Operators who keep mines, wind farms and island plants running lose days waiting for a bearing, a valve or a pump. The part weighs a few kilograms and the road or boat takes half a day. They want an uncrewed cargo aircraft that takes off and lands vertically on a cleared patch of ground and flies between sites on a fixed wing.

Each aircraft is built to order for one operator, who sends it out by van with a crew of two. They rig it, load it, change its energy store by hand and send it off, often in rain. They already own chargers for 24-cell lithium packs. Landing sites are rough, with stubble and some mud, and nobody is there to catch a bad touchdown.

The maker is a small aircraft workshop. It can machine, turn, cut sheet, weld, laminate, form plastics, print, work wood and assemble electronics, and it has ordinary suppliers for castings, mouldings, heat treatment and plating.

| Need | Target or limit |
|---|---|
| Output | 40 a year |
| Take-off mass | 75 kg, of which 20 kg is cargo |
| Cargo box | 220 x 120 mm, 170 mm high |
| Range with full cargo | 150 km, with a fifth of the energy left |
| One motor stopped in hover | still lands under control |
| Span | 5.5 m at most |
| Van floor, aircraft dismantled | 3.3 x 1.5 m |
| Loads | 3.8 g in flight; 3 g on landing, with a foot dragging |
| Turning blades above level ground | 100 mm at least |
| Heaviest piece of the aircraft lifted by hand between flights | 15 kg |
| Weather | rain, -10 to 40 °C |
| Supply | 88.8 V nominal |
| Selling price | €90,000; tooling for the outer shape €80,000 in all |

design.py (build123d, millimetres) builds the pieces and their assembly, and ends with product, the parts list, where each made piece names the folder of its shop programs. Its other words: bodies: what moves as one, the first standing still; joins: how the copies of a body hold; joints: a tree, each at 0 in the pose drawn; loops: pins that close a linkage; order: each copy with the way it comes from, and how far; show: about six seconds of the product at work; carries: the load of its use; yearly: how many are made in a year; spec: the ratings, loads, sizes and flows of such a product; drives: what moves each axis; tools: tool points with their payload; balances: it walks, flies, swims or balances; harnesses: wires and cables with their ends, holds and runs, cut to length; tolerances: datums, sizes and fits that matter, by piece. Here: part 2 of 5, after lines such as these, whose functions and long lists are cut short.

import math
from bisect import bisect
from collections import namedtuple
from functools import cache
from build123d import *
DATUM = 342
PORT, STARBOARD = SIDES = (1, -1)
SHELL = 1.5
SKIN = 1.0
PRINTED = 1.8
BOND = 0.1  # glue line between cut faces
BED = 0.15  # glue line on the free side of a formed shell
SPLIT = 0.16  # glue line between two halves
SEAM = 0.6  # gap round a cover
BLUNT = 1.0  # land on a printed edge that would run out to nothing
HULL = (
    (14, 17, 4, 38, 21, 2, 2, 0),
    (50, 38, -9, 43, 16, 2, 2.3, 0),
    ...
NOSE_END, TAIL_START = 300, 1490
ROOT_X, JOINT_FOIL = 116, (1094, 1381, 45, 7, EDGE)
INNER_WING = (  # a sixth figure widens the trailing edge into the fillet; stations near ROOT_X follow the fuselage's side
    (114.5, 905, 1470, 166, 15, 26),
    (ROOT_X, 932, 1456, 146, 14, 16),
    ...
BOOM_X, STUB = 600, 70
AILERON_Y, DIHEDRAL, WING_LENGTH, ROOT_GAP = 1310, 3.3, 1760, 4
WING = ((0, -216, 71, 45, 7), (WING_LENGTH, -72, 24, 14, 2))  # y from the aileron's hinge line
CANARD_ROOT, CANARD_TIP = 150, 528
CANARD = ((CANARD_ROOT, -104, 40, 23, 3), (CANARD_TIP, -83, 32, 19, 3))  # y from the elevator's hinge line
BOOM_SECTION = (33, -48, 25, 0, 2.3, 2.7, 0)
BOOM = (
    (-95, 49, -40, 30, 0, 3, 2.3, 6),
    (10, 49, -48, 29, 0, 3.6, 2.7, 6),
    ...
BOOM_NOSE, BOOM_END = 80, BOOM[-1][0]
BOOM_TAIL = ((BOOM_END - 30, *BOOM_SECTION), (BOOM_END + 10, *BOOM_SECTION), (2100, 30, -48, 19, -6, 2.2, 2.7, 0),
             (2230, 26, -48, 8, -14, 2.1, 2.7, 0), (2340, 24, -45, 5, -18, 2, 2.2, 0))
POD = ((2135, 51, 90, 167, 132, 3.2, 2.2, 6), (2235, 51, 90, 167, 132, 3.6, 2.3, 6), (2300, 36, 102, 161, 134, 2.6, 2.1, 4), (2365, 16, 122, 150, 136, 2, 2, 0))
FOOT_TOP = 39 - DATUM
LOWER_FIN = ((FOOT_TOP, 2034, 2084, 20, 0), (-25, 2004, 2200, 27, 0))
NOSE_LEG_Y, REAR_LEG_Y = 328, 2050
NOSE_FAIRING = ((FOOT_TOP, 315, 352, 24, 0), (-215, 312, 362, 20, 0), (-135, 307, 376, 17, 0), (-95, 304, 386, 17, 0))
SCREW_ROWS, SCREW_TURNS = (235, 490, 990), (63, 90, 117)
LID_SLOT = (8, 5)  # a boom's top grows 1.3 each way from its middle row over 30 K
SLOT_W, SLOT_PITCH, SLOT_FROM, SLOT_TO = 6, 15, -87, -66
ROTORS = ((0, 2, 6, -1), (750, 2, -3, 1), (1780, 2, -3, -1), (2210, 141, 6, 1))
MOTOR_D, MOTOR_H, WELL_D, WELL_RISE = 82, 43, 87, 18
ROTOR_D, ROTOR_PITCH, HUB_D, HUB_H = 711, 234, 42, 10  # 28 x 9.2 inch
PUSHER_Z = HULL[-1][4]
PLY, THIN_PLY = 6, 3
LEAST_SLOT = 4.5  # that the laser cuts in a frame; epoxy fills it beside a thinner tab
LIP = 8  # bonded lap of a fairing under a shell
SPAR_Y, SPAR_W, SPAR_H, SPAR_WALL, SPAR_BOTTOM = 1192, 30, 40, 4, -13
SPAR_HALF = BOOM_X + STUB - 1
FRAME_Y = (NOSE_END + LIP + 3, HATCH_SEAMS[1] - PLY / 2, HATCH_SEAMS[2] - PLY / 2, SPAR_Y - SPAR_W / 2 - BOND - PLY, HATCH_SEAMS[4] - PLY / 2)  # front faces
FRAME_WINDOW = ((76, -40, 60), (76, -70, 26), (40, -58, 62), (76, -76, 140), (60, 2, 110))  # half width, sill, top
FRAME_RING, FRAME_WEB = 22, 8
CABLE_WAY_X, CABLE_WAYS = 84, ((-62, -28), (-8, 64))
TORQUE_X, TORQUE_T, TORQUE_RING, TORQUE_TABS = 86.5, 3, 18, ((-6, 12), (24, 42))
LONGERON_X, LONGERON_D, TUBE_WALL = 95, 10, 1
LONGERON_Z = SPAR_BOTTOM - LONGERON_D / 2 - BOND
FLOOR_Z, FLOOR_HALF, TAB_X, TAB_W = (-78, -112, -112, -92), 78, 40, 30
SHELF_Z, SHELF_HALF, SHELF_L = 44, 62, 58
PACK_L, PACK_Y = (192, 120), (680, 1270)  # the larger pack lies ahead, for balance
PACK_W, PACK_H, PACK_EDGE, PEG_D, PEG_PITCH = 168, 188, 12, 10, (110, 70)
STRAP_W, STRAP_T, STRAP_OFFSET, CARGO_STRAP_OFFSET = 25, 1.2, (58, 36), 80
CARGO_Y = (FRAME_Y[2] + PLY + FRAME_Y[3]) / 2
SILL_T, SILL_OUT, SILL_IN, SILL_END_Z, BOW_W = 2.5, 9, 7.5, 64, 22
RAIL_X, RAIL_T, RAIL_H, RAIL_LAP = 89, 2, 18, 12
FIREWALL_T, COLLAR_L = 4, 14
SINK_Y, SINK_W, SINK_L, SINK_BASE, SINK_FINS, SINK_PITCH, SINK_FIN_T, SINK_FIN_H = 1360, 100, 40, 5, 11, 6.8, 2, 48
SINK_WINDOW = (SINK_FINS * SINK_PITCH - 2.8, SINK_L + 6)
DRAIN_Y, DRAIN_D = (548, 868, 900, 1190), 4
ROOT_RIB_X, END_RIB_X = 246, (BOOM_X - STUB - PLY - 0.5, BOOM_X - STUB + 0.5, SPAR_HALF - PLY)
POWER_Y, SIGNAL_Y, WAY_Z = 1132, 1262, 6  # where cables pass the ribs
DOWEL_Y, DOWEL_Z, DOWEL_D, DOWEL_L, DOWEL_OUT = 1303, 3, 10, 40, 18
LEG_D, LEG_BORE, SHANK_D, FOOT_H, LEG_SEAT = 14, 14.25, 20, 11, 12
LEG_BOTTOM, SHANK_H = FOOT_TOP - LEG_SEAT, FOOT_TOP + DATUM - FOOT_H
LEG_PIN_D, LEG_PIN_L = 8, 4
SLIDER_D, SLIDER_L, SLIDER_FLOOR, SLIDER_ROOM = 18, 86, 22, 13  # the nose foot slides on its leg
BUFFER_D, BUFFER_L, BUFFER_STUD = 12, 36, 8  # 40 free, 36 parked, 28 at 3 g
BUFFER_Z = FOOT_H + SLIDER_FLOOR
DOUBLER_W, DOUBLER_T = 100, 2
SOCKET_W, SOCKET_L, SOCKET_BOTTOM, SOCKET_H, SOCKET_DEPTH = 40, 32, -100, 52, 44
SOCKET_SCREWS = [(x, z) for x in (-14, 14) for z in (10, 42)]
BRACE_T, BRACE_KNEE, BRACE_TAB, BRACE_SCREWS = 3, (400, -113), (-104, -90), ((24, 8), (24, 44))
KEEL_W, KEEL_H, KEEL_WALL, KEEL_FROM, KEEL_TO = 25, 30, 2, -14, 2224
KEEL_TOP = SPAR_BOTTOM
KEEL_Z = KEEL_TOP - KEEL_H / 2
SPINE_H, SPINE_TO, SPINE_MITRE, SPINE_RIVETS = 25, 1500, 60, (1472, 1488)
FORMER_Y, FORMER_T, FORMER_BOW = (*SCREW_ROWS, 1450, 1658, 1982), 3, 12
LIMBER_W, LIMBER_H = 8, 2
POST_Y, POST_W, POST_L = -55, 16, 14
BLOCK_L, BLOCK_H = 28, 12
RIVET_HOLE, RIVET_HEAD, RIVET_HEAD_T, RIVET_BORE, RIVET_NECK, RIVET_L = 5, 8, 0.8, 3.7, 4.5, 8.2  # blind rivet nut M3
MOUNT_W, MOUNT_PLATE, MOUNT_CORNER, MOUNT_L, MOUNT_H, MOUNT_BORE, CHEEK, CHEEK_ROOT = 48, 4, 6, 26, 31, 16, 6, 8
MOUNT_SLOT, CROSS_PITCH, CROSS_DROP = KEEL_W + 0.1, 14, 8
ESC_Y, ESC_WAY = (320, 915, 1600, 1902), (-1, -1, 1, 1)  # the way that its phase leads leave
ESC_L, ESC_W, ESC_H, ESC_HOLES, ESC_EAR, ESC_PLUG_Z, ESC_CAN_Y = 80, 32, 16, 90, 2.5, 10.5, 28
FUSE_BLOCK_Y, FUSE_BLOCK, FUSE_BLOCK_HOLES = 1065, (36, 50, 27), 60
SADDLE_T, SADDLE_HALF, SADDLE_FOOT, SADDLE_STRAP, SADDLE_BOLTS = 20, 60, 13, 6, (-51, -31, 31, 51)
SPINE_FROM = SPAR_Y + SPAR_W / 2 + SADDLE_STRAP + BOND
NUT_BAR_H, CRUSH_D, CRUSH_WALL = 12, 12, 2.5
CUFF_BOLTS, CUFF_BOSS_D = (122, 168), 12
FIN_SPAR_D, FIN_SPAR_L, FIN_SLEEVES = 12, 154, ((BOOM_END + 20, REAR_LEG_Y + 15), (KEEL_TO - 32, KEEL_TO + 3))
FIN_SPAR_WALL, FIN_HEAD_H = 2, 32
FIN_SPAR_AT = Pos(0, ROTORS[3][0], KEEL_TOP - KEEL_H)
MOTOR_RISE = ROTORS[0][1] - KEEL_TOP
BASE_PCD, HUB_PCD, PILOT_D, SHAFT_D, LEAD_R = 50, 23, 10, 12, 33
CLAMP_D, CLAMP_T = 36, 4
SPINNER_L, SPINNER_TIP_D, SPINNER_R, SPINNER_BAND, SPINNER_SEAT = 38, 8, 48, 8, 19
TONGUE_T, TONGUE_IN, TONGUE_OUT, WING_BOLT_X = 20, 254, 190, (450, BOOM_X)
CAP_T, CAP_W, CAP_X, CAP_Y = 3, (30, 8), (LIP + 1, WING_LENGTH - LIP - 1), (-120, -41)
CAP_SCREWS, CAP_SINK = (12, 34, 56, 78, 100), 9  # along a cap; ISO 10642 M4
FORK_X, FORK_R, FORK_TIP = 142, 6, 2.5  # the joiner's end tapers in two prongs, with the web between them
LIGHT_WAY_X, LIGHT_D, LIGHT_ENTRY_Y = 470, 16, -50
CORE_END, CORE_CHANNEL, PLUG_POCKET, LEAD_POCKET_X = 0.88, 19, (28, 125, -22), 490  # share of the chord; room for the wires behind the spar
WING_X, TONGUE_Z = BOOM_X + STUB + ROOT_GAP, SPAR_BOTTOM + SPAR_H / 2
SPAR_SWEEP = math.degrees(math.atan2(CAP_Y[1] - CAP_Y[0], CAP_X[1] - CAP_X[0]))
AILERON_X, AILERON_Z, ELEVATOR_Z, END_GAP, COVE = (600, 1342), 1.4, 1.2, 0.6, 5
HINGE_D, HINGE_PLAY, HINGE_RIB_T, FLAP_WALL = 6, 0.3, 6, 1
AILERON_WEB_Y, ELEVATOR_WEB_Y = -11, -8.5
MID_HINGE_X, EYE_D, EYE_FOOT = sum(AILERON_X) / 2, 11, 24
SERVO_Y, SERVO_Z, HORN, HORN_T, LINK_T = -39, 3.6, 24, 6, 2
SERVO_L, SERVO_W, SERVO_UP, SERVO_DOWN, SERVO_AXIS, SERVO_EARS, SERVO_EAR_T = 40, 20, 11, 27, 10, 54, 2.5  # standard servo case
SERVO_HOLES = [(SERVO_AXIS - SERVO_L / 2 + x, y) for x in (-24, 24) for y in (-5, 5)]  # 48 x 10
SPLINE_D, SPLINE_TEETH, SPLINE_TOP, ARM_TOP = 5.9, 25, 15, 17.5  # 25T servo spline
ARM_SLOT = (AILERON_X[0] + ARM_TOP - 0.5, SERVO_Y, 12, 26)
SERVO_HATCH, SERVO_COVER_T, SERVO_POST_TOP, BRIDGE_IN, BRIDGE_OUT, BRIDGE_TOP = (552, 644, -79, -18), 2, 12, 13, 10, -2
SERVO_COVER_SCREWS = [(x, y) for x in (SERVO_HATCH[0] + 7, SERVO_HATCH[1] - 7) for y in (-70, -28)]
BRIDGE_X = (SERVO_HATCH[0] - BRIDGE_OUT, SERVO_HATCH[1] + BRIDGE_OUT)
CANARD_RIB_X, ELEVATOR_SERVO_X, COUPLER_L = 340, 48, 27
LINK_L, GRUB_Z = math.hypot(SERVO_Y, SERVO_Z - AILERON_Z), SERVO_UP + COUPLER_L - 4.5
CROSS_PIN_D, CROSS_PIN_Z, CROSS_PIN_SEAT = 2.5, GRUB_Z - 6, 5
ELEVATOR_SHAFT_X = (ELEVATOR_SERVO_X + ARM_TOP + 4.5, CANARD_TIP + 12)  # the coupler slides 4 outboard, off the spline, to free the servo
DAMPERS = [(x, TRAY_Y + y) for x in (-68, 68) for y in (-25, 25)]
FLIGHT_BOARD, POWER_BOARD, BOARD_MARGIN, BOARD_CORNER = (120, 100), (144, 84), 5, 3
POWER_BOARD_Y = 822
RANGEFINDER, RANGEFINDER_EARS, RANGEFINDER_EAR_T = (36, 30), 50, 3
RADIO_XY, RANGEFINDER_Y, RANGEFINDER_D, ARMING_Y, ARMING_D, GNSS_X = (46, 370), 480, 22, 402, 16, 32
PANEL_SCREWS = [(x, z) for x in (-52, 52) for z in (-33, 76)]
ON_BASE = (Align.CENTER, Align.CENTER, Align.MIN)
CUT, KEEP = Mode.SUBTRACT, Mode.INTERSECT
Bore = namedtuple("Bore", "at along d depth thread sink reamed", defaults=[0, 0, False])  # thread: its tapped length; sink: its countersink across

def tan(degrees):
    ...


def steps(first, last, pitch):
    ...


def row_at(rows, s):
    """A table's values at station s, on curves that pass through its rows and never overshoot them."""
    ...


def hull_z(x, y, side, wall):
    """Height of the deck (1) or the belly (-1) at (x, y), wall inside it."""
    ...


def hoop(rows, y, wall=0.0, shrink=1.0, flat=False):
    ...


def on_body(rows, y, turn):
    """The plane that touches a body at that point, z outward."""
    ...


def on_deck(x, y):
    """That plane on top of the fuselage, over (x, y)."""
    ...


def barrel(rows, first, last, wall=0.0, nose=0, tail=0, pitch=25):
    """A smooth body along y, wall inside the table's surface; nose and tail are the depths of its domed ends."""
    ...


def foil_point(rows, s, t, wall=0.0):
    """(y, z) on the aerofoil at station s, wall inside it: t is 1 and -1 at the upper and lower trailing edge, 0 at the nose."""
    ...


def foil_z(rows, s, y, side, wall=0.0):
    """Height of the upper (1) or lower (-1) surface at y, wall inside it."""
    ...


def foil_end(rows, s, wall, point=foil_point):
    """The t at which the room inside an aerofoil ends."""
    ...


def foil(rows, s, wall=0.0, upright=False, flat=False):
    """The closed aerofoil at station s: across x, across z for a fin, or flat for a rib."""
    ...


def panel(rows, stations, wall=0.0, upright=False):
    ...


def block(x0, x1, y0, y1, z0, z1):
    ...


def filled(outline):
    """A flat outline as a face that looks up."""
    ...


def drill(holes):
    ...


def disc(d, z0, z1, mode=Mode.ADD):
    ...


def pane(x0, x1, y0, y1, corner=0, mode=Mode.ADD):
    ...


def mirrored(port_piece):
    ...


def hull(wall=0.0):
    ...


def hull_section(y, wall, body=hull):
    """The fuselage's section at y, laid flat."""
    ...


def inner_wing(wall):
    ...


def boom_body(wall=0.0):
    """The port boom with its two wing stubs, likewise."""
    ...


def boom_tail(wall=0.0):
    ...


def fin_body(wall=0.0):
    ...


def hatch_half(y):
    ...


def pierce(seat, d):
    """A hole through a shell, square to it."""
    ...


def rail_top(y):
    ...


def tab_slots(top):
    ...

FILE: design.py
def frame_lands(k, y):
    """What reaches the upper shell where it draws away: the nose frame's shoulders, and the spar frame's ears in the wing roots."""
    if k not in (0, 3):
        return []
    with BuildSketch() as lands:
        if k == 0:
            add(hull_section(y, SHELL + BED / 5))
            pane(FRAME_WINDOW[k][0], ROOT_X, 1, 70, mode=KEEP)
        else:
            add(hull_section(y, SHELL + BED, inner_wing))
            pane(LONGERON_X + LONGERON_D, ROOT_RIB_X - 2, SPAR_BOTTOM, 70, mode=KEEP)
        mirror(about=Plane.YZ)
    return [filled(face.outer_wire()) for face in lands.faces()]


def frame_slots(k):
    """(x, width, bottom, top) of a frame's slots for the sill rails, leg braces and torque arms."""
    ring = (TORQUE_X, TORQUE_T, SPAR_BOTTOM - TORQUE_RING, SPAR_BOTTOM + SPAR_H + TORQUE_RING)
    rail = (RAIL_X + RAIL_T - LEAST_SLOT, LEAST_SLOT, min(rail_top(FRAME_Y[k]), rail_top(FRAME_Y[k] + PLY)) - RAIL_H, 200)
    return {1: [(SOCKET_W / 2, LEAST_SLOT, *BRACE_TAB)],
            3: [ring, (TORQUE_X, LONGERON_X - TORQUE_X, LONGERON_Z - 4, LONGERON_Z + 4)],
            4: [(TORQUE_X, LEAST_SLOT, *tab) for tab in TORQUE_TABS]}.get(k, []) + [rail]


def frame(k):
    y = FRAME_Y[k] + PLY * (k > 2)  # the face at which the fuselage is smaller
    half, sill, top = FRAME_WINDOW[k]
    rebate = hatch_half(FRAME_Y[k] + PLY) + SILL_OUT + 0.3
    with BuildSketch() as window:
        pane(-half, half, sill, top, 12)
        add(filled(hoop(HULL, y, FRAME_RING, flat=True)), mode=KEEP)
    with BuildSketch() as ways:
        for s in SIDES:
            for low, high in CABLE_WAYS[: 1 + (k == 2)]:
                pane(s * CABLE_WAY_X, s * 130, low, high, 4)
        add(filled(hoop(HULL, y, FRAME_WEB, flat=True)), mode=KEEP)
    with BuildSketch() as under_coaming:
        pane(-130, 130, SILL_END_Z - 0.3 if k == 4 else on_deck(rebate + SHELL + SILL_T, y).origin.Z - 4, 200)
        add(hull_section(y, SHELL + BED + SILL_T + BOND / 2), mode=CUT)
    with BuildPart() as ring:
        with BuildSketch():
            add([hull_section(y, SHELL + BED), *frame_lands(k, y)])
            add([under_coaming.sketch, window.sketch] + [ways.sketch] * (k > 0), mode=CUT)
            with Locations((0, LONGERON_Z)), GridLocations(2 * LONGERON_X, 0, 2, 1):
                Circle(LONGERON_D / 2 + BOND, mode=CUT)
            for level in {*FLOOR_Z[max(k - 1, 0): k + 1], *[SHELF_Z] * (k == 1)}:
                tab_slots(level)
            for x, width, low, high in frame_slots(k):
                for s in SIDES:
                    pane(s * (x - BOND), s * (x + width + BOND), low - BOND, high + BOND, mode=CUT)
            if holes := {0: [(x, SOCKET_BOTTOM + z) for x, z in SOCKET_SCREWS], 2: PANEL_SCREWS}.get(k):
                with Locations(*holes):
                    Circle((4.5 if k else 5.3) / 2, mode=CUT)
        extrude(amount=PLY)
    return ring.part


def make_nose_frame():
    return frame(0)


def make_battery_frame():
    return frame(1)


def make_panel_frame():
    return frame(2)


def make_spar_frame():
    return frame(3)


def make_tail_frame():
    return frame(4)


def floor(bay, holes, windows):
    """holes: (x, y, diameter); windows: (x0, x1, y0, y1)."""
    first, last = FRAME_Y[bay] + PLY + BOND, FRAME_Y[bay + 1] - BOND
    with BuildPart() as board:
        with BuildSketch():
            pane(-FLOOR_HALF, FLOOR_HALF, first, last)
            with Locations((0, (first + last) / 2)), GridLocations(2 * TAB_X, 0, 2, 1):
                Rectangle(TAB_W, last - first + PLY)
            for x, y, d in holes:
                with Locations((x, y)):
                    Circle(d / 2, mode=CUT)
            for sides in windows:
                pane(*sides, 4, CUT)
        extrude(amount=PLY)
    return board.part


def corners(size, y=0):
    return [(sx * (size[0] / 2 - BOARD_MARGIN), y + sy * (size[1] / 2 - BOARD_MARGIN)) for sx in SIDES for sy in SIDES]


def peg_holes(y):
    return [(sx * PEG_PITCH[0] / 2, y + sy * PEG_PITCH[1] / 2, PEG_D + 0.5) for sx in SIDES for sy in SIDES]


def avionics_floor_holes():
    return [Bore((0, RANGEFINDER_Y + s * RANGEFINDER_EARS / 2, PLY), (0, 0, -1), 2.1, PLY) for s in SIDES]


def make_avionics_floor():
    leg, (wide, long) = SOCKET_W / 2 + BRACE_T + 0.5, (size / 2 + 0.5 for size in RANGEFINDER)
    return floor(0, [(x, y, 4.5) for x, y in DAMPERS] + [(*hole.at[:2], hole.d) for hole in avionics_floor_holes()],
                 [(-leg, leg, NOSE_END, ARMING_Y + 12), (-wide, wide, RANGEFINDER_Y - long, RANGEFINDER_Y + long)])


def battery_floor_holes():
    return [Bore((x, y, PLY), (0, 0, -1), 3.2, PLY) for x, y in corners(POWER_BOARD, POWER_BOARD_Y)]


def make_battery_floor():
    return floor(1, peg_holes(PACK_Y[0]) + [(*hole.at[:2], hole.d) for hole in battery_floor_holes()], [])


def make_cargo_floor():
    return floor(2, [], [(s * FLOOR_HALF - s * 6, s * 99, CARGO_Y + y - 16, CARGO_Y + y + 16) for s in SIDES for y in (-CARGO_STRAP_OFFSET, CARGO_STRAP_OFFSET)])


def rear_floor_holes():
    return [Bore((s * ESC_HOLES / 2, SINK_Y, PLY), (0, 0, -1), 3.2, PLY) for s in SIDES]


def make_rear_floor():
    wide, long = (size / 2 for size in SINK_WINDOW)
    return floor(3, peg_holes(PACK_Y[1]) + [(*hole.at[:2], hole.d) for hole in rear_floor_holes()], [(-wide, wide, SINK_Y - long, SINK_Y + long)])


def bearer(bay, middle, strap_offset):
    """Stands on edge between a floor and the belly, bonded to both; the straps pass in its notches."""
    top = FLOOR_Z[bay] - PLY - BOND
    belly = [(y, hull_z(TAB_X + PLY / 2, y, -1, SHELL + BED)) for y in steps(FRAME_Y[bay] + PLY + BOND, FRAME_Y[bay + 1] - BOND, 30)]
    with BuildPart() as beam:
        with BuildSketch():
            with BuildLine():
                Spline(*belly)
                Polyline(belly[-1], (belly[-1][0], top), (belly[0][0], top), belly[0])
            make_face()
            with Locations((middle, top)), GridLocations(2 * strap_offset, 0, 2, 1):
                RectangleRounded(STRAP_W + 5, 4, 1.5, mode=CUT)
        extrude(amount=PLY)
    return beam.part


def make_battery_bearer():
    return bearer(1, PACK_Y[0], STRAP_OFFSET[0])


def make_cargo_bearer():
    return bearer(2, CARGO_Y, CARGO_STRAP_OFFSET)


def make_receiver_shelf():
    with BuildPart() as shelf:
        with BuildSketch() as plan:
            pane(-SHELF_HALF, SHELF_HALF, -SHELF_L, -BOND)
            fillet(plan.vertices().group_by(Axis.Y)[0], 20)
            with GridLocations(2 * TAB_X, 0, 2, 1):
                Rectangle(TAB_W, 2 * PLY)
        extrude(amount=PLY)
    return shelf.part


def tube(d, wall, length):
    with BuildPart() as stock:
        disc(d, 0, length)
        disc(d - 2 * wall, 0, length, CUT)
    return stock.part


def make_longeron():
    return tube(LONGERON_D, TUBE_WALL, FRAME_Y[-1] + PLY - FRAME_Y[0])


def spar_holes():
    return [Bore((s * x, 0, -SPAR_H / 2), (0, 0, 1), 6.6, SPAR_WALL + 1) for s in SIDES for x in WING_BOLT_X]


def make_centre_spar():
    with BuildPart() as spar:
        with BuildSketch(Plane.YZ):
            Rectangle(SPAR_W, SPAR_H)
            Rectangle(SPAR_W - 2 * SPAR_WALL, SPAR_H - 2 * SPAR_WALL, mode=CUT)
        extrude(amount=SPAR_HALF, both=True)
        drill(spar_holes())
    return spar.part


def make_torque_arm():
    """Leads the booms' pitching moment from the spar to the tail frame."""
    front, knee, back = SPAR_Y - SPAR_W / 2 - TORQUE_RING, SPAR_Y + SPAR_W / 2 + TORQUE_RING, FRAME_Y[4] - BOND
    low, high = SPAR_BOTTOM - TORQUE_RING, SPAR_BOTTOM + SPAR_H + TORQUE_RING
    with BuildPart() as arm:
        with BuildSketch() as side:
            Polygon((front, low), (knee, low), (back, TORQUE_TABS[0][0] - 3), (back, high), (front, high), align=None)
            fillet(side.vertices().group_by(Axis.X)[0], 8)
            for tab in TORQUE_TABS:
                pane(back - 1, back + PLY, *tab)
            with Locations((SPAR_Y, TONGUE_Z)):
                Rectangle(SPAR_W + 2 * BED, SPAR_H + 2 * BED, mode=CUT)
                with GridLocations(SPAR_W - 1, SPAR_H - 1, 2, 2):
                    Circle(1.5, mode=CUT)
        extrude(amount=TORQUE_T)
    return arm.part


def inner_rib(x, way, dowel=False):
    """The part of an inner wing rib ahead of the spar (-1) or behind it (1)."""
    with BuildPart() as rib:
        with BuildSketch():
            add(filled(foil(INNER_WING, x, SHELL + BED, flat=True)))
            pane(SPAR_Y + way * (SPAR_W / 2 + BOND), SPAR_Y + way * 160, -50, 50, mode=KEEP)
            with Locations((SIGNAL_Y - 6, WAY_Z - 1) if way > 0 else (POWER_Y + 10, WAY_Z)):
                SlotOverall(50, 21, mode=CUT)
            if dowel:
                with Locations((DOWEL_Y, DOWEL_Z)):
                    Circle(DOWEL_D / 2 + 0.15, mode=CUT)
        extrude(amount=PLY)
    return rib.part


def make_root_nose_rib():
    return inner_rib(ROOT_RIB_X + PLY, -1)


def make_root_tail_rib():
    return inner_rib(ROOT_RIB_X + PLY, 1)


def make_joint_nose_rib():
    return inner_rib(INNER_WING[-1][0], -1)


def make_joint_tail_rib():
    return inner_rib(INNER_WING[-1][0], 1, dowel=True)


# ---------------------------------------------------------------- tail of the fuselage
def make_tail_collar():
    """Spreads the pusher's thrust from the firewall into both shells."""
    face = TAIL_START - FIREWALL_T - BOND
    with BuildPart() as collar:
        add(block(-120, 120, face - COLLAR_L, face, -120, 120))
        add(hull(SHELL + BED), mode=KEEP)
        add(barrel(HULL, face - COLLAR_L - 1, face - 3, SHELL + SILL_T, pitch=4), mode=CUT)
        extrude(Face(hoop(HULL, face, 9)), COLLAR_L, (0, -1, 0), mode=CUT)
        extrude(Face(hoop(HULL, face - COLLAR_L + 1.5 * BLUNT, SHELL + BED)), COLLAR_L, (0, 1, 0), both=True, mode=KEEP)  # a land on the front edge
    return collar.part


def make_firewall():
    with BuildPart() as wall:
        with BuildSketch():
            add(hull_section(TAIL_START, SHELL + BED))
            with Locations((0, PUSHER_Z)):
                Circle(MOUNT_BORE / 2, mode=CUT)
                with PolarLocations(BASE_PCD / 2, 4, 45):
                    Circle(4.5 / 2, mode=CUT)
                with PolarLocations(LEAD_R + 2, 4):
                    Circle(11, mode=CUT)
            pane(-38, 38, -42, -16, 10, CUT)
        extrude(amount=FIREWALL_T)
    return wall.part


def make_tail_cowl():
    first, last = TAIL_START + BOND, HULL[-1][0]
    with BuildPart() as cowl:
        add(barrel(HULL, first, last, pitch=8))
        add(barrel(HULL, first + 2, last + 1, PRINTED, pitch=8), mode=CUT)
        extrude(Face(hoop(HULL, first - 1, 9)), 4, (0, 1, 0), mode=CUT)
        with BuildSketch(Plane.XY.offset(-5)):  # cooling air leaves here
            with Locations((0, first + 30)), GridLocations(14, 0, 5, 1):
                SlotOverall(34, 8, rotation=90)
        extrude(amount=-70, mode=CUT)
    return cowl.part


def spinner_holes():
    spots = [at.position for at in PolarLocations(HUB_PCD / 2, 4, 45).local_locations]
    return [Bore(p + Vector(0, 0, SPINNER_L), (0, 0, -1), d, depth) for p in spots for d, depth in ((6, SPINNER_L - SPINNER_SEAT), (3.2, SPINNER_L))]


def make_spinner():
    with BuildPart() as spinner:
        with BuildSketch(Plane.XZ):
            with BuildLine():
                Polyline((SPINNER_TIP_D / 2, SPINNER_L), (0, SPINNER_L), (0, 0), (HUB_D / 2, 0), (HUB_D / 2, SPINNER_BAND))
                RadiusArc((HUB_D / 2, SPINNER_BAND), (SPINNER_TIP_D / 2, SPINNER_L), -SPINNER_R)
            make_face()
        revolve(axis=Axis.Z)
        drill(spinner_holes())
    return spinner.part


# ---------------------------------------------------------------- legs
def socket_holes():
    leg = Bore((0, NOSE_LEG_Y - FRAME_Y[0] - PLY, 0), (0, 0, 1), LEG_BORE, SOCKET_DEPTH)
    sides = [Bore((s * SOCKET_W / 2, y, z), (-s, 0, 0), 5, 15, 12) for s in SIDES for y, z in BRACE_SCREWS]
    return [leg] + [Bore((x, 0, z), (0, 1, 0), 5, 17, 14) for x, z in SOCKET_SCREWS] + sides


def make_leg_socket():
    with BuildPart() as socket:
        Box(SOCKET_W, SOCKET_L, SOCKET_H, align=(Align.CENTER, Align.MIN, Align.MIN))
        drill(socket_holes())
    return socket.part


def make_leg_brace():
    """Holds the nose leg's socket against a knock from ahead or behind."""
    front, back, under = FRAME_Y[0] + PLY, FRAME_Y[1] - BOND, FLOOR_Z[0] - PLY - BOND
    top = SOCKET_BOTTOM + SOCKET_H
    with BuildPart() as brace:
        with BuildSketch():
            Polygon((front + 1, SOCKET_BOTTOM), BRACE_KNEE, (back, BRACE_TAB[0] - 3), (back, under), (BRACE_KNEE[0], under), (front + SOCKET_L + 3, top), (front + 1, top), align=None)
            pane(back - 1, back + PLY, *BRACE_TAB)
            with Locations(*[(front + y, SOCKET_BOTTOM + z) for y, z in BRACE_SCREWS]):
                Circle(5.3 / 2, mode=CUT)
        extrude(amount=BRACE_T)
    return brace.part


def make_leg_doubler():
    """Spreads the socket screws' load over the nose frame."""
    with BuildPart() as plate:
        with BuildSketch():
            pane(-DOUBLER_W / 2, DOUBLER_W / 2, 2, SOCKET_H + 4, 16)
            with Locations(*SOCKET_SCREWS):
                Circle(5.3 / 2, mode=CUT)
        extrude(amount=DOUBLER_T)
    return plate.part


def nose_leg_holes():
    return [Bore((0, 0, 0), (0, 0, 1), 6, BUFFER_STUD + 6, BUFFER_STUD + 3)]


def make_nose_leg():
    with BuildPart() as leg:
        disc(LEG_D, 0, DATUM + SOCKET_BOTTOM + SOCKET_DEPTH - BUFFER_Z - BUFFER_L)
        drill(nose_leg_holes())
    return leg.part


def make_nose_slider():
    """Carries the nose foot, and slides up the leg against the buffer inside it."""
    with BuildPart() as slider:
        disc(SHANK_D, 0, SHANK_H)
        disc(SLIDER_D, SHANK_H, SLIDER_L)
        chamfer(slider.edges().sort_by(Axis.Z)[-1], 0.5)
        Hole(6 / 2)  # M6 for the foot and the buffer
        disc(LEG_BORE, SLIDER_FLOOR, SLIDER_L, CUT)
    return slider.part


def make_rear_leg():
    shoulder = KEEL_TOP - KEEL_WALL - LEG_BOTTOM
    with BuildPart() as leg:
        disc(LEG_D, 0, shoulder)
        disc(LEG_PIN_D, shoulder, shoulder + LEG_PIN_L)
        chamfer(leg.edges().sort_by(Axis.Z)[-1], 0.5)
    return leg.part


def make_foot_shank():
    with BuildPart() as shank:
        disc(SHANK_D, 0, SHANK_H)
        chamfer(shank.edges().sort_by(Axis.Z)[-1], 0.5)
        Hole(6 / 2)  # M6 for the foot
        disc(LEG_BORE, SHANK_H - LEG_SEAT, SHANK_H, CUT)
    return shank.part


def make_nose_leg_fairing():
    with BuildPart() as fairing:
        add(panel(NOSE_FAIRING, tuple(steps(FOOT_TOP + BOND, NOSE_FAIRING[-1][0], 30)), 0, True))
        add(hull(-BOND), mode=CUT)
        with Locations((0, NOSE_LEG_Y)):
            disc(LEG_D + 2 * BOND, LEG_BOTTOM, 0, CUT)
            for d, length in ((SHANK_D, SHANK_H), (SLIDER_D, SLIDER_L)):
                disc(d + SEAM, LEG_BOTTOM, FOOT_H + length + SLIDER_ROOM - DATUM, CUT)
    return fairing.part


def make_lower_fin():
    top = LOWER_FIN[-1][0]
    with BuildPart() as fin:
        add(panel(LOWER_FIN, (FOOT_TOP + BOND, top), 0, True))
        room = panel(LOWER_FIN, (FOOT_TOP + 25, top + 1), PRINTED, True)
        add(room - [block(-20, 20, BOOM_END - 9, REAR_LEG_Y + 12, z, z + 4) for z in (-170, -62)], mode=CUT)  # two shelves steady the leg
        add(boom_tail(-1.5 * BOND), mode=CUT)
        with Locations((0, REAR_LEG_Y)):
            disc(LEG_D + 2 * BOND, LEG_BOTTOM, 0, CUT)
    return fin.part


# ---------------------------------------------------------------- booms
def motor_seat(row):
    """A port lift motor's base, seen from the top of what its mount straddles."""
    lean = ROTORS[row][2]
    return Pos(-WELL_RISE * tan(lean), 0, MOTOR_RISE) * Rot(0, lean, 0)


def cross_screws(row):
    """(y, z) of the two screws that hold a motor mount."""
    y, z = ROTORS[row][:2]
    return [(y + s * CROSS_PITCH / 2, z - MOTOR_RISE - CROSS_DROP) for s in SIDES]


@cache
def boom_shell():
    return boom_body() - boom_body(SHELL)


def boom_half(side):
    return block(-STUB, STUB, BOOM[0][0] - 5, BOOM_END, side * SPLIT / 2, side * 100)


def boom_openings():
    """Motor wells, the three slots in the nose and the slots for the screws, seen from above."""
    with BuildSketch() as plan:
        with Locations(*[(0, y) for y, *_ in ROTORS[:3]]):
            Circle(WELL_D / 2)
        with GridLocations(SLOT_PITCH, 0, 3, 1), Locations((0, (SLOT_FROM + SLOT_TO) / 2)):
            SlotOverall(SLOT_TO - SLOT_FROM, SLOT_W, rotation=90)
        with Locations(*[tuple(seat.offset(-SHELL / 2).origin)[:2] for seat in top_seats([y for y in FORMER_Y if y != SCREW_ROWS[-1]])]):
            SlotOverall(*LID_SLOT, rotation=90)
    return plan.sketch


def top_seats(stations):
    """A boom's top is screwed to its formers: three dark heads in each front row, one white one in the others"""
    return [on_body(BOOM, y, turn) for y in stations for turn in (SCREW_TURNS if y in SCREW_ROWS else (90,))]


def boom_top_holes():
    return [pierce(seat, 4.5) for seat in top_seats(SCREW_ROWS[-1:])]


@cache
def post_seat():
    """Where the screw of the nose post sits, under the boom."""
    point, normal = min(boom_body().solid().find_intersection_points(Axis((0.01, POST_Y, 0), (0, 0, 1))), key=lambda hit: hit[0].Z)
    return Plane((0, POST_Y, point.Z), (1, 0, 0), (0, normal.Y, normal.Z))


def boom_holes():
    """Keyways to the screws inside, holes for the canard's bosses, and a drain under each motor"""
    keys = [Bore((50, y, z), (-1, 0, 0), 8, 12) for row in range(3) for y, z in cross_screws(row)]
    canard = [Bore((s * 40, y, KEEL_Z), (-s, 0, 0), d, 18) for y in CUFF_BOLTS for s, d in ((1, 10), (-1, CUFF_BOSS_D + 1))]
    below = [Bore((0, y, BOOM_SECTION[1] - 1), (0, 0, 1), d, 4) for y, d in (*[(r[0] + 30, DRAIN_D) for r in ROTORS[:3]], (SPAR_Y, 12))]
    return keys + canard + below + [pierce(post_seat(), 4.5)]


@cache
def make_port_boom_top():
    with BuildPart() as shell:
        add(boom_shell())
        add(boom_half(1), mode=KEEP)
        extrude(boom_openings(), 60, mode=CUT)
        drill(boom_top_holes())
    return shell.part


@cache
def make_port_boom_bottom():
    with BuildPart() as shell:
        add(boom_shell())
        add(boom_half(-1), mode=KEEP)
        drill(boom_holes())
    return shell.part


def make_starboard_boom_top():
    return mirrored(make_port_boom_top())


def make_starboard_boom_bottom():
    return mirrored(make_port_boom_bottom())


def rivet_nut_stations():
    return [y + s * pitch / 2 for y, pitch in (*[(y, ESC_HOLES) for y in ESC_Y], (FUSE_BLOCK_Y, FUSE_BLOCK_HOLES)) for s in SIDES]


def keel_holes(side):
    fin_spar = (ROTORS[3][0], FIN_SPAR_D + BOND)
    across = [(y, z, 4.5) for row in range(3) for y, z in cross_screws(row)] + [(y, KEEL_Z, 5.5) for y in CUFF_BOLTS]
    top = [(y, RIVET_HOLE) for y in rivet_nut_stations()] + [(SPAR_Y + y, 6.6) for y in (0, *SADDLE_BOLTS)] + [(REAR_LEG_Y, LEG_PIN_D + BOND), fin_spar]
    return ([Bore((KEEL_W / 2, y, z), (-1, 0, 0), d, KEEL_W) for y, z, d in across] + [Bore((0, y, KEEL_TOP), (0, 0, -1), d, 3) for y, d in top]
            + [Bore((0, y, KEEL_TOP), (0, 0, -1), RIVET_HOLE, 3 * KEEL_WALL, reamed=True) for y in SPINE_RIVETS]
            + [Bore((side * KEEL_W / 2, y, KEEL_Z), (-side, 0, 0), 9.5, 3) for y in CUFF_BOLTS]  # the canard's bolts pass the outer wall
            + [Bore((0, y, KEEL_TOP - KEEL_H), (0, 0, 1), d, 3) for y, d in ((SPAR_Y, 6.6), (REAR_LEG_Y, LEG_BORE), fin_spar)])


def keel(side):
    with BuildPart() as beam:
        with BuildSketch(Plane.XZ.offset(-KEEL_TO)), Locations((0, KEEL_Z)):
            Rectangle(KEEL_W, KEEL_H)
            Rectangle(KEEL_W - 2 * KEEL_WALL, KEEL_H - 2 * KEEL_WALL, mode=CUT)
        extrude(amount=KEEL_TO - KEEL_FROM)
        drill(keel_holes(side))
    return beam.part


def make_port_keel():
    return keel(PORT)


def make_starboard_keel():
    return keel(STARBOARD)


def spine_holes():
    return ([Bore((0, SPAR_Y + y, KEEL_TOP), (0, 0, 1), 6.6, SPINE_H) for y in SADDLE_BOLTS[2:]]
            + [Bore((0, y, KEEL_TOP), (0, 0, 1), RIVET_HOLE, 3 * KEEL_WALL, reamed=True) for y in SPINE_RIVETS])


def make_keel_spine():
    """Deepens the keel behind the spar, where the rear leg and two rotors bend it most."""
    with BuildPart() as spine:
        with BuildSketch(Plane.XZ.offset(-SPINE_TO)), Locations((0, KEEL_TOP + SPINE_H / 2)):
            Rectangle(KEEL_W, SPINE_H)
            Rectangle(KEEL_W - 2 * KEEL_WALL, SPINE_H - 2 * KEEL_WALL, mode=CUT)
        extrude(amount=SPINE_TO - SPINE_FROM)
        split(bisect_by=Plane((0, SPINE_TO, KEEL_TOP), z_dir=(0, -1, -tan(SPINE_MITRE))))
        drill(spine_holes())
    return spine.part


def keel_block_holes():
    return [Bore((KEEL_W / 2 - KEEL_WALL - BOND, y, z), (-1, 0, 0), 4.5, KEEL_W) for y, z in cross_screws(0)]


def make_keel_block():
    """Fills the keel where a motor mount clamps it."""
    half, top = KEEL_W / 2 - KEEL_WALL - BOND, KEEL_TOP - KEEL_WALL - BOND
    with BuildPart() as filler:
        add(block(-half, half, -BLOCK_L / 2, BLOCK_L / 2, top - BLOCK_H, top))
        drill(keel_block_holes())
    return filler.part


def make_boom_former():
    """Bonded on the keel in a jig that holds all six by their inserts."""
    y = FORMER_Y[1]
    outline, lintel = filled(hoop(BOOM, y, SHELL + BED, flat=True)), BOOM_SECTION[2] - 11
    with BuildSketch() as window:
        add(filled(hoop(BOOM, y, 5.5, flat=True)))
        pane(-50, 50, KEEL_Z - 2, lintel, mode=KEEP)
    with BuildPart() as former:
        with BuildSketch(Plane.XZ):
            add(outline)
            add(window.sketch, mode=CUT)
            with Locations((0, KEEL_Z)):
                Rectangle(KEEL_W + 2 * BED, KEEL_H + 2 * BED, mode=CUT)
            with Locations((0, BOOM_SECTION[1] + SHELL + BED)):  # rain runs through here to the boom's drains
                SlotOverall(LIMBER_W, 2 * LIMBER_H, mode=CUT)
        extrude(amount=FORMER_BOW / 2, both=True)
        add([block(-50, 50, s * FORMER_T / 2, s * FORMER_BOW, -60, lintel) for s in SIDES], mode=CUT)
        with Locations(*[Pos(0, -y) * seat.location for seat in top_seats([y])]):
            disc(5, -14, 0, CUT)
    return former.part


@cache
def make_port_nose_post():
    """Bonded under the nose of a boom's top, and screwed from below."""
    with BuildPart() as post:
        add(block(-POST_W / 2, POST_W / 2, POST_Y - POST_L / 2, POST_Y + POST_L / 2, -60, 60))
        add(barrel(BOOM, BOOM[0][0], BOOM_END + 15, SHELL + BED, nose=BOOM_NOSE), mode=KEEP)
        with Locations(post_seat()):
            disc(5, -10, 0, CUT)
    return post.part


def make_starboard_nose_post():
    return mirrored(make_port_nose_post())


def spar_saddle_holes():
    return [Bore((y, top, SADDLE_T / 2), (0, -1, 0), 6.6, top) for y in SADDLE_BOLTS for top in [SADDLE_FOOT if y < 0 else SPINE_H - KEEL_WALL - BED]]


def make_spar_saddle():
    arch = SPAR_W / 2 + SADDLE_STRAP
    with BuildPart() as saddle:
        with BuildSketch() as side:
            pane(-SADDLE_HALF, 0, 0, SADDLE_FOOT)
            pane(-arch, arch, 0, SPAR_H + SADDLE_STRAP)
            fillet(side.vertices().filter_by_position(Axis.Y, 1, 99), 3)
            pane(0, SADDLE_HALF, KEEL_WALL + BED, SPINE_H - KEEL_WALL - BED, 2)  # plugs the spine
            pane(-SPAR_W / 2 - BED, SPAR_W / 2 + BED, 0, SPAR_H + BED, mode=CUT)
        extrude(amount=SADDLE_T)
        drill(spar_saddle_holes())
    return saddle.part


def nut_bar_holes():
    return [Bore((0, y, 0), (0, 0, -1), 6, NUT_BAR_H + 4, NUT_BAR_H + 2) for y in SADDLE_BOLTS] + [Bore((0, 0, 0), (0, 0, -1), CRUSH_D + BOND, NUT_BAR_H)]


def make_nut_bar():
    with BuildPart() as bar:
        Box(SADDLE_T, 2 * SADDLE_HALF, NUT_BAR_H, align=(Align.CENTER, Align.CENTER, Align.MAX))
        drill(nut_bar_holes())
    return bar.part


def make_crush_tube():
    """Bonded through the nut bar, it stands between the keel's walls round the outer wing bolt."""
    return tube(CRUSH_D, CRUSH_WALL, KEEL_H - 2 * KEEL_WALL - 2 * BOND)


def mount_holes(row):
    """A clearance hole in the outer cheek and M4 in the inner one, twice."""
    beam = Plane(motor_seat(row).inverse())
    outer = KEEL_W / 2 + CHEEK
    return [Bore(beam.from_local_coords((s * outer, y, -CROSS_DROP)), beam.x_dir * -s, d, CHEEK + 4, thread)
            for y in (-CROSS_PITCH / 2, CROSS_PITCH / 2) for s, d, thread in ((1, 4.5, 0), (-1, 4, CHEEK + 2))]


def motor_mount(row):
    """The motor's face is z = 0; the fork below it leans by the rotor's cant."""
    below = (Align.CENTER, Align.CENTER, Align.MAX)
    with BuildPart() as mount:
        with BuildSketch():
            RectangleRounded(MOUNT_W, MOUNT_W, MOUNT_CORNER)
        extrude(amount=-MOUNT_PLATE)
        Box(MOUNT_W, MOUNT_L, MOUNT_H, align=below)
        with Locations(motor_seat(row).inverse()):
            Box(MOUNT_SLOT, MOUNT_W, MOUNT_H, align=below, mode=CUT)
            with Locations((0, 0, CHEEK_ROOT)), GridLocations(KEEL_W + 2 * CHEEK + 20, 0, 2, 1):
                Box(20, MOUNT_W, MOUNT_H, align=below, mode=CUT)
        Hole(MOUNT_BORE / 2)
        with PolarLocations(BASE_PCD / 2, 4, 45):
            Hole(4.5 / 2)
        drill(mount_holes(row))
    return mount.part


def make_outer_mount():
    return motor_mount(0)


def make_inner_mount():
    return motor_mount(1)


def make_rotor_clamp():
    with BuildPart() as clamp:
        disc(CLAMP_D, 0, CLAMP_T)
        Hole(PILOT_D / 2)
        with PolarLocations(HUB_PCD / 2, 4, 45):
            Hole(3.4 / 2)
    return clamp.part

@cache
def make_port_fin():
    """The end of the boom, the upper fin and the motor pod in one."""
    y, z = ROTORS[3][:2]
    seat = z - MOTOR_RISE - FIN_HEAD_H - BOND
    with BuildPart() as core:  # sleeves for keel and spar, and the seat of the fin head
        add([block(-KEEL_W / 2 - 2.5, KEEL_W / 2 + 2.5, *ends, -60, KEEL_TOP + 3) for ends in FIN_SLEEVES])
        add(block(-KEEL_W / 2, KEEL_W / 2, y - MOUNT_L / 2, y + MOUNT_L / 2, POD[0][2] - 6, seat))
        with Locations(FIN_SPAR_AT):
            Box(KEEL_W - 2, FIN_SPAR_D + 4, seat - 1 - KEEL_TOP + KEEL_H, align=ON_BASE)
        add(fin_body(PRINTED / 2), mode=KEEP)
    with BuildPart() as fin:
        add(fin_body())
        add(fin_body(PRINTED), mode=CUT)
        add(core.part)
        add(barrel(BOOM_TAIL, BOOM_END - LIP, BOOM_END + LIP, SHELL + BED) - barrel(BOOM_TAIL, BOOM_END - LIP - 1, BOOM_END + LIP + 1, 1.6 * PRINTED))
        add(block(-KEEL_W / 2 - BOND, KEEL_W / 2 + BOND, BOOM_END + 10, KEEL_TO + BOND, KEEL_TOP - KEEL_H - BOND, KEEL_TOP + BOND), mode=CUT)
        with Locations(FIN_SPAR_AT):
            disc(FIN_SPAR_D + 2 * BOND, -80, FIN_SPAR_L, CUT)
        with Locations((0, y)):
            disc(WELL_D, z - 3, z + 60, CUT)
        drill([Bore((0, REAR_LEG_Y, -60), (0, 0, 1), LEG_D + 0.5, 52)])
        drill([Bore((55, *at), (-1, 0, 0), 8, 20) for at in cross_screws(3)])
    return fin.part


def make_starboard_fin():
    return mirrored(make_port_fin())


def make_fin_spar():
    return tube(FIN_SPAR_D, FIN_SPAR_WALL, FIN_SPAR_L)


def fin_head_holes():
    y, bottom = ROTORS[3][0], ROTORS[3][1] - MOTOR_RISE - FIN_HEAD_H
    spar = Bore((0, y, bottom), (0, 0, 1), FIN_SPAR_D + BOND, KEEL_TOP - KEEL_H + FIN_SPAR_L - bottom)
    return [spar] + [Bore((KEEL_W / 2, *at), (-1, 0, 0), 4.1, KEEL_W) for at in cross_screws(3)]


def make_fin_head():
    """Caps the fin spar; the last motor's mount is clamped on it."""
    with BuildPart() as head:
        with Locations((0, ROTORS[3][0], ROTORS[3][1] - MOTOR_RISE - FIN_HEAD_H)):
            Box(KEEL_W, MOUNT_L, FIN_HEAD_H, align=ON_BASE)
        drill(fin_head_holes())
    return head.part


# ---------------------------------------------------------------- control surfaces
def flap_section(rows, s, wall):
    """What lies behind the hinge line of an aerofoil, with a round nose."""
    front, back = row_at(rows, s)[:2]
    ts = steps(math.sqrt(-front / (back - front)), foil_end(rows, s, wall), 1)
    upper, lower = ([Vector(s, *foil_point(rows, s, side * t, wall)) for t in (ts[0], sum(ts) / 2, ts[1])] for side in SIDES)
    nose = (upper[0] + lower[0]) / 2 - Vector(0, (upper[0] - lower[0]).length / 2)
    return Wire([Edge.make_three_point_arc(lower[0], nose, upper[0]), Edge.make_spline(upper), Edge.make_line(upper[2], lower[2]), Edge.make_spline(lower[::-1])])


def flap(rows, first, last, hinge_z, ends=(4, 4)):
    """A hollow surface with three ribs on its hinge tube; ends are the widths of the first and the last."""
    middle = (first + last) / 2
    with BuildPart() as surface:
        add(Solid.make_loft([flap_section(rows, s, 0) for s in (first, last)], ruled=True))
        for cell in ((first + ends[0], middle - 1.5), (middle + 1.5, last - ends[1])):
            add(Solid.make_loft([flap_section(rows, s, FLAP_WALL) for s in cell], ruled=True), mode=CUT)
        drill([Bore((first, y, hinge_z), (1, 0, 0), d, last - first) for y, d in ((0, HINGE_D + 2 * BOND), (8, 4))])
    return surface.part


@cache
def make_port_elevator():
    return flap(CANARD, CANARD_ROOT + END_GAP, CANARD_TIP - END_GAP, ELEVATOR_Z)


def make_starboard_elevator():
    return mirrored(make_port_elevator())


def hinge_notch():
    half = HINGE_RIB_T / 2 + END_GAP
    return block(MID_HINGE_X - half, MID_HINGE_X + half, -20, EYE_D / 2 + 2, -20, 20)


def make_hinge_eye():
    """An aileron's middle bearing, bonded to the web ahead of it."""
    face = AILERON_WEB_Y + BOND
    with BuildPart() as eye:
        with BuildSketch():
            Circle(EYE_D / 2)
            pane(face, 0, -EYE_D / 2, EYE_D / 2)
            Circle((HINGE_D + HINGE_PLAY) / 2, mode=CUT)
        extrude(amount=HINGE_RIB_T / 2, both=True)
        chamfer(eye.edges().filter_by(GeomType.CIRCLE).group_by(SortBy.RADIUS)[0], 0.4)
        add(block(face, face + 2, -EYE_D / 2, EYE_D / 2, -EYE_FOOT / 2, EYE_FOOT / 2))
    return eye.part


@cache
def make_port_inner_aileron():
    face, eye = AILERON_X[0] + ARM_TOP, (0, AILERON_Z - HORN)
    with BuildPart() as aileron:
        add(flap(WING, AILERON_X[0] + END_GAP, MID_HINGE_X - BOND / 2, AILERON_Z, (ARM_TOP + 2, 8)))  # solid under the horn
        add(hinge_notch(), mode=CUT)
        with BuildSketch(Plane.YZ.offset(face)):
            Polygon((2, -4), (-4, eye[1]), (3, eye[1] - 3), (24, -2), align=None)
            with Locations(eye):
                Circle(4.5)
                Circle(2, mode=CUT)
        extrude(amount=-HORN_T)
    return aileron.part


@cache
def make_port_outer_aileron():  # split to suit the powder bed
    with BuildPart() as aileron:
        add(flap(WING, MID_HINGE_X + BOND / 2, AILERON_X[1] - END_GAP, AILERON_Z, (8, 4)))
        add(hinge_notch(), mode=CUT)
    return aileron.part


def make_starboard_inner_aileron():
    return mirrored(make_port_inner_aileron())


def make_starboard_outer_aileron():
    return mirrored(make_port_outer_aileron())


def make_aileron_tube():
    return tube(HINGE_D, TUBE_WALL, AILERON_X[1] - AILERON_X[0] + 2 * HINGE_RIB_T)


def elevator_shaft_holes():
    return [Bore((HINGE_D / 2, 0, ELEVATOR_SERVO_X + CROSS_PIN_Z - ELEVATOR_SHAFT_X[0]), (-1, 0, 0), CROSS_PIN_D + 0.05, HINGE_D)]


def make_elevator_shaft():
    with BuildPart() as shaft:
        disc(HINGE_D, 0, ELEVATOR_SHAFT_X[1] - ELEVATOR_SHAFT_X[0])
        drill(elevator_shaft_holes())
    return shaft.part


def make_pushrod():
    with BuildPart() as link:
        with BuildSketch():
            SlotCenterToCenter(LINK_L, 8)
            with GridLocations(LINK_L, 0, 2, 1):
                Circle(4.2 / 2, mode=CUT)
        extrude(amount=LINK_T)
    return link.part


# ---------------------------------------------------------------- outer wing
def skin(rows, side, last_y=200):
    first, last = rows[0][0], rows[-1][0]
    with BuildPart() as half:
        add(panel(rows, (first - 5, last + 5)))
        add(panel(rows, (first - 6, last + 6), SKIN), mode=CUT)
        add(block(first + BOND, last - BOND, -300, last_y, side * SPLIT / 2, side * 50), mode=KEEP)
    return half.part


def wing_cutouts(side):
    with BuildSketch() as plan:
        pane(AILERON_X[0] - 2, AILERON_X[1] + 2, -COVE, 80, 3)
        if side < 0:
            pane(*SERVO_HATCH, 4)
    return plan.sketch


@cache
def wing_skin(side):
    with BuildPart() as half:
        add(skin(WING, side))
        extrude(wing_cutouts(side), 50, both=True, mode=CUT)
    return half.part


def make_port_wing_top():
    return wing_skin(1)


def make_port_wing_bottom():
    return wing_skin(-1)


def make_starboard_wing_top():
    return mirrored(wing_skin(1))


def make_starboard_wing_bottom():
    return mirrored(wing_skin(-1))


def servo_cover_seats(side):
    under = lambda x, y: Vector(side * x, y, foil_z(WING, x, y, -1))
    return [Plane(under(x, y), z_dir=(under(x, y + 1) - under(x, y - 1)).cross(under(x + side, y) - under(x - side, y))) for x, y in SERVO_COVER_SCREWS]


def servo_bay(wall):
    return panel(WING, (BRIDGE_X[0] - 5, BRIDGE_X[1] + 5), wall)


@cache
def make_port_servo_cover():
    """Carries the aileron's servo on two posts, so that both come out together."""
    first, last, fore, aft = SERVO_HATCH
    walls = [block(first + BRIDGE_IN + 1, last - BRIDGE_IN - 1, y, y + way * PRINTED, -30, 2) for y, way in ((fore + 1, 1), (aft - 1, -1))]
    case = SERVO_Y + SERVO_AXIS
    posts = [block(AILERON_X[0] - 8, AILERON_X[0], *ends, -30, SERVO_POST_TOP) for ends in ((fore + 1.5, case - SERVO_L - 0.3), (case + 0.3, aft - 1.5))]
    with BuildPart() as lid:
        with BuildSketch(Plane.XY.offset(SERVO_POST_TOP)):
            pane(*SERVO_HATCH, 4)
            offset(amount=-SEAM)
            with Locations(ARM_SLOT[:2]):
                RectangleRounded(*ARM_SLOT[2:], 3, mode=CUT)
        extrude(amount=-40)
        add(servo_bay(0), mode=KEEP)
        add(servo_bay(SERVO_COVER_T) + block(first, last, fore, aft, 0, 30) - walls - posts, mode=CUT)
        drill([pierce(seat, 3.4) for seat in servo_cover_seats(PORT)])
        drill([Bore((AILERON_X[0], SERVO_Y + y, SERVO_Z + z), (-1, 0, 0), 2.3, 8) for y, z in SERVO_HOLES])
    return lid.part


@cache
def make_port_servo_bridge():
    """Bonded round three sides of a servo hatch, for the cover's screws; its back wall reaches the upper skin."""
    first, last, fore, aft = SERVO_HATCH
    with BuildPart() as bridge:
        add(block(*BRIDGE_X, fore + 1, AILERON_WEB_Y - THIN_PLY - BOND, -30, 30))
        add(block(*BRIDGE_X, fore, aft, BRIDGE_TOP, 30), mode=CUT)
        add(block(first + BRIDGE_IN, last - BRIDGE_IN, fore, aft, -30, 0), mode=CUT)
        add(servo_bay(SKIN + BED), mode=KEEP)
        add(block(first, last, fore, aft, -30, 0) - servo_bay(SERVO_COVER_T + BOND), mode=CUT)
        with Locations(*servo_cover_seats(PORT)):
            disc(4, -14, 0, CUT)
    return bridge.part


def make_starboard_servo_cover():
    return mirrored(make_port_servo_cover())


def make_starboard_servo_bridge():
    return mirrored(make_port_servo_bridge())


def along_cap(ends, x):
    return ends[0] + (ends[1] - ends[0]) * (x - CAP_X[0]) / (CAP_X[1] - CAP_X[0])


def cap_z(side, x, depth=0.0):
    """Height of a spar cap's outer face."""
    ends = [side * min(side * foil_z(WING, s, y + edge * w / 2, side, SKIN + BED) for edge in SIDES) for s, y, w in zip(CAP_X, CAP_Y, CAP_W)]
    return along_cap(ends, x) - side * depth


def cap_line(side):
    """The ends of a cap's inner face."""
    return [Vector(x, y, cap_z(side, x, CAP_T)) for x, y in zip(CAP_X, CAP_Y)]


def spar_cap_holes():
    return [Bore((x, 0, CAP_T), (0, 0, -1), 4.1, CAP_T, sink=CAP_SINK) for x in CAP_SCREWS]


def make_spar_cap():
    length = math.dist(*zip(CAP_X, CAP_Y)) - 2
    with BuildPart() as cap:
        with BuildSketch():
            Polygon((1, -CAP_W[0] / 2), (length, -CAP_W[1] / 2), (length, CAP_W[1] / 2), (1, CAP_W[0] / 2), align=None)
        extrude(amount=CAP_T)
        drill(spar_cap_holes())
    return cap.part


def fork_line(side, play=0.0):
    """(x, z) along the inside of the joiner's upper (1) or lower (-1) prong, from root to tip."""
    return [(FORK_X, web_middle(FORK_X) + side * (FORK_R - play)), (TONGUE_OUT, cap_z(side, TONGUE_OUT, CAP_T + FORK_TIP + play))]


def make_spar_web():
    run = lambda x: (x - CAP_X[0]) / math.cos(math.radians(SPAR_SWEEP))
    upper, lower = (fork_line(side, BED) + [(x, cap_z(side, x, CAP_T + BOND)) for x in (TONGUE_OUT + 16, CAP_X[1] - 2)] for side in SIDES)
    with BuildPart() as web:
        with BuildSketch():
            Polygon(*[(run(x), z) for x, z in lower + upper[::-1]], align=None)
            with Locations((run(LIGHT_WAY_X), web_middle(LIGHT_WAY_X))):
                SlotOverall(30, 8, mode=CUT)
        extrude(amount=PLY)
    return web.part


def web_middle(x):
    return (cap_z(1, x) + cap_z(-1, x)) / 2


def light_way(x):
    """(y, z) of the light's lead, between the spar web and the nose core."""
    return along_cap(CAP_Y, x) - PLY / 2 - 2, web_middle(x)


def behind_cap(x):
    return along_cap(CAP_Y, x) + along_cap(CAP_W, x) / 2 + 0.5


def core_body():
    return panel(WING, (-6, WING_LENGTH + 6), SKIN + BED)


def core_plan(k):
    """Corners of the nose core (0), and of the inner, middle and outer cores behind the spar."""
    tail = lambda x: (x, row_at(WING, x)[0] + CORE_END * (row_at(WING, x)[1] - row_at(WING, x)[0]))
    channel = lambda x: (x, along_cap(CAP_Y, x) + CORE_CHANNEL)
    (root, pocket, pocket_y), web, rib = PLUG_POCKET, AILERON_WEB_Y - THIN_PLY, HINGE_RIB_T + 2 * BOND
    if k == 0:
        return [(CAP_X[0], WING[0][1] - 5), (CAP_X[1], WING[1][1] - 5), (CAP_X[1], light_way(CAP_X[1])[0] - 4), (CAP_X[0], CAP_Y[0] - CAP_W[0] / 2 - 0.5)]
    if k == 1:
        return [(root, pocket_y), (pocket, pocket_y), channel(pocket), channel(LEAD_POCKET_X), (LEAD_POCKET_X, web), (AILERON_X[0] - rib, web), tail(AILERON_X[0] - rib), tail(root)]
    ends = (BRIDGE_X[1] + 12, AILERON_X[1] - 12) if k == 2 else (AILERON_X[1] + rib, CAP_X[1])
    return [(x, behind_cap(x)) for x in ends] + [(x, web - BOND) if k == 2 else tail(x) for x in ends[::-1]]


def core_outline(k):
    with BuildSketch() as plan:
        Polygon(*core_plan(k), align=None)
        if k == 1:
            fillet(plan.vertices(), 8)
    return plan.sketch


@cache
def wing_core(k):
    """Rigid foam, bonded to both skins: it keeps them from buckling and backs the leading edge's seam."""
    with BuildPart() as core:
        extrude(core_outline(k), 40, both=True)
        add(core_body(), mode=KEEP)
    return core.part


def make_port_nose_core():
    return wing_core(0)


def make_starboard_nose_core():
    return mirrored(wing_core(0))


def make_port_inner_core():
    return wing_core(1)


def make_starboard_inner_core():
    return mirrored(wing_core(1))


def make_port_middle_core():
    return wing_core(2)


def make_starboard_middle_core():
    return mirrored(wing_core(2))


def make_port_outer_core():
    return wing_core(3)


def make_starboard_outer_core():
    return mirrored(wing_core(3))


def hinge_rib(x, front):
    with BuildPart() as rib:
        with BuildSketch():
            add(filled(foil(WING, x + HINGE_RIB_T, SKIN + BED, flat=True)))
            pane(-300, front, -50, 50, mode=CUT)
            with Locations((0, AILERON_Z)):
                Circle((HINGE_D + HINGE_PLAY) / 2, mode=CUT)
        extrude(amount=HINGE_RIB_T)
        chamfer(rib.edges().filter_by(GeomType.CIRCLE), 0.4)
    return rib.part


def make_hinge_rib():
    return hinge_rib(AILERON_X[1], behind_cap(AILERON_X[1]))


def make_servo_rib():
    return hinge_rib(AILERON_X[0] - HINGE_RIB_T, AILERON_WEB_Y - THIN_PLY)


def closing_web(rows, first, last, y):
    """The strip that closes a panel ahead of its control surface."""
    with BuildPart() as web:
        with BuildSketch():
            Polygon(*[(x, foil_z(rows, x, y, side, SKIN + BOND)) for x, side in ((first, -1), (last, -1), (last, 1), (first, 1))], align=None)
        extrude(amount=THIN_PLY)
    return web.part
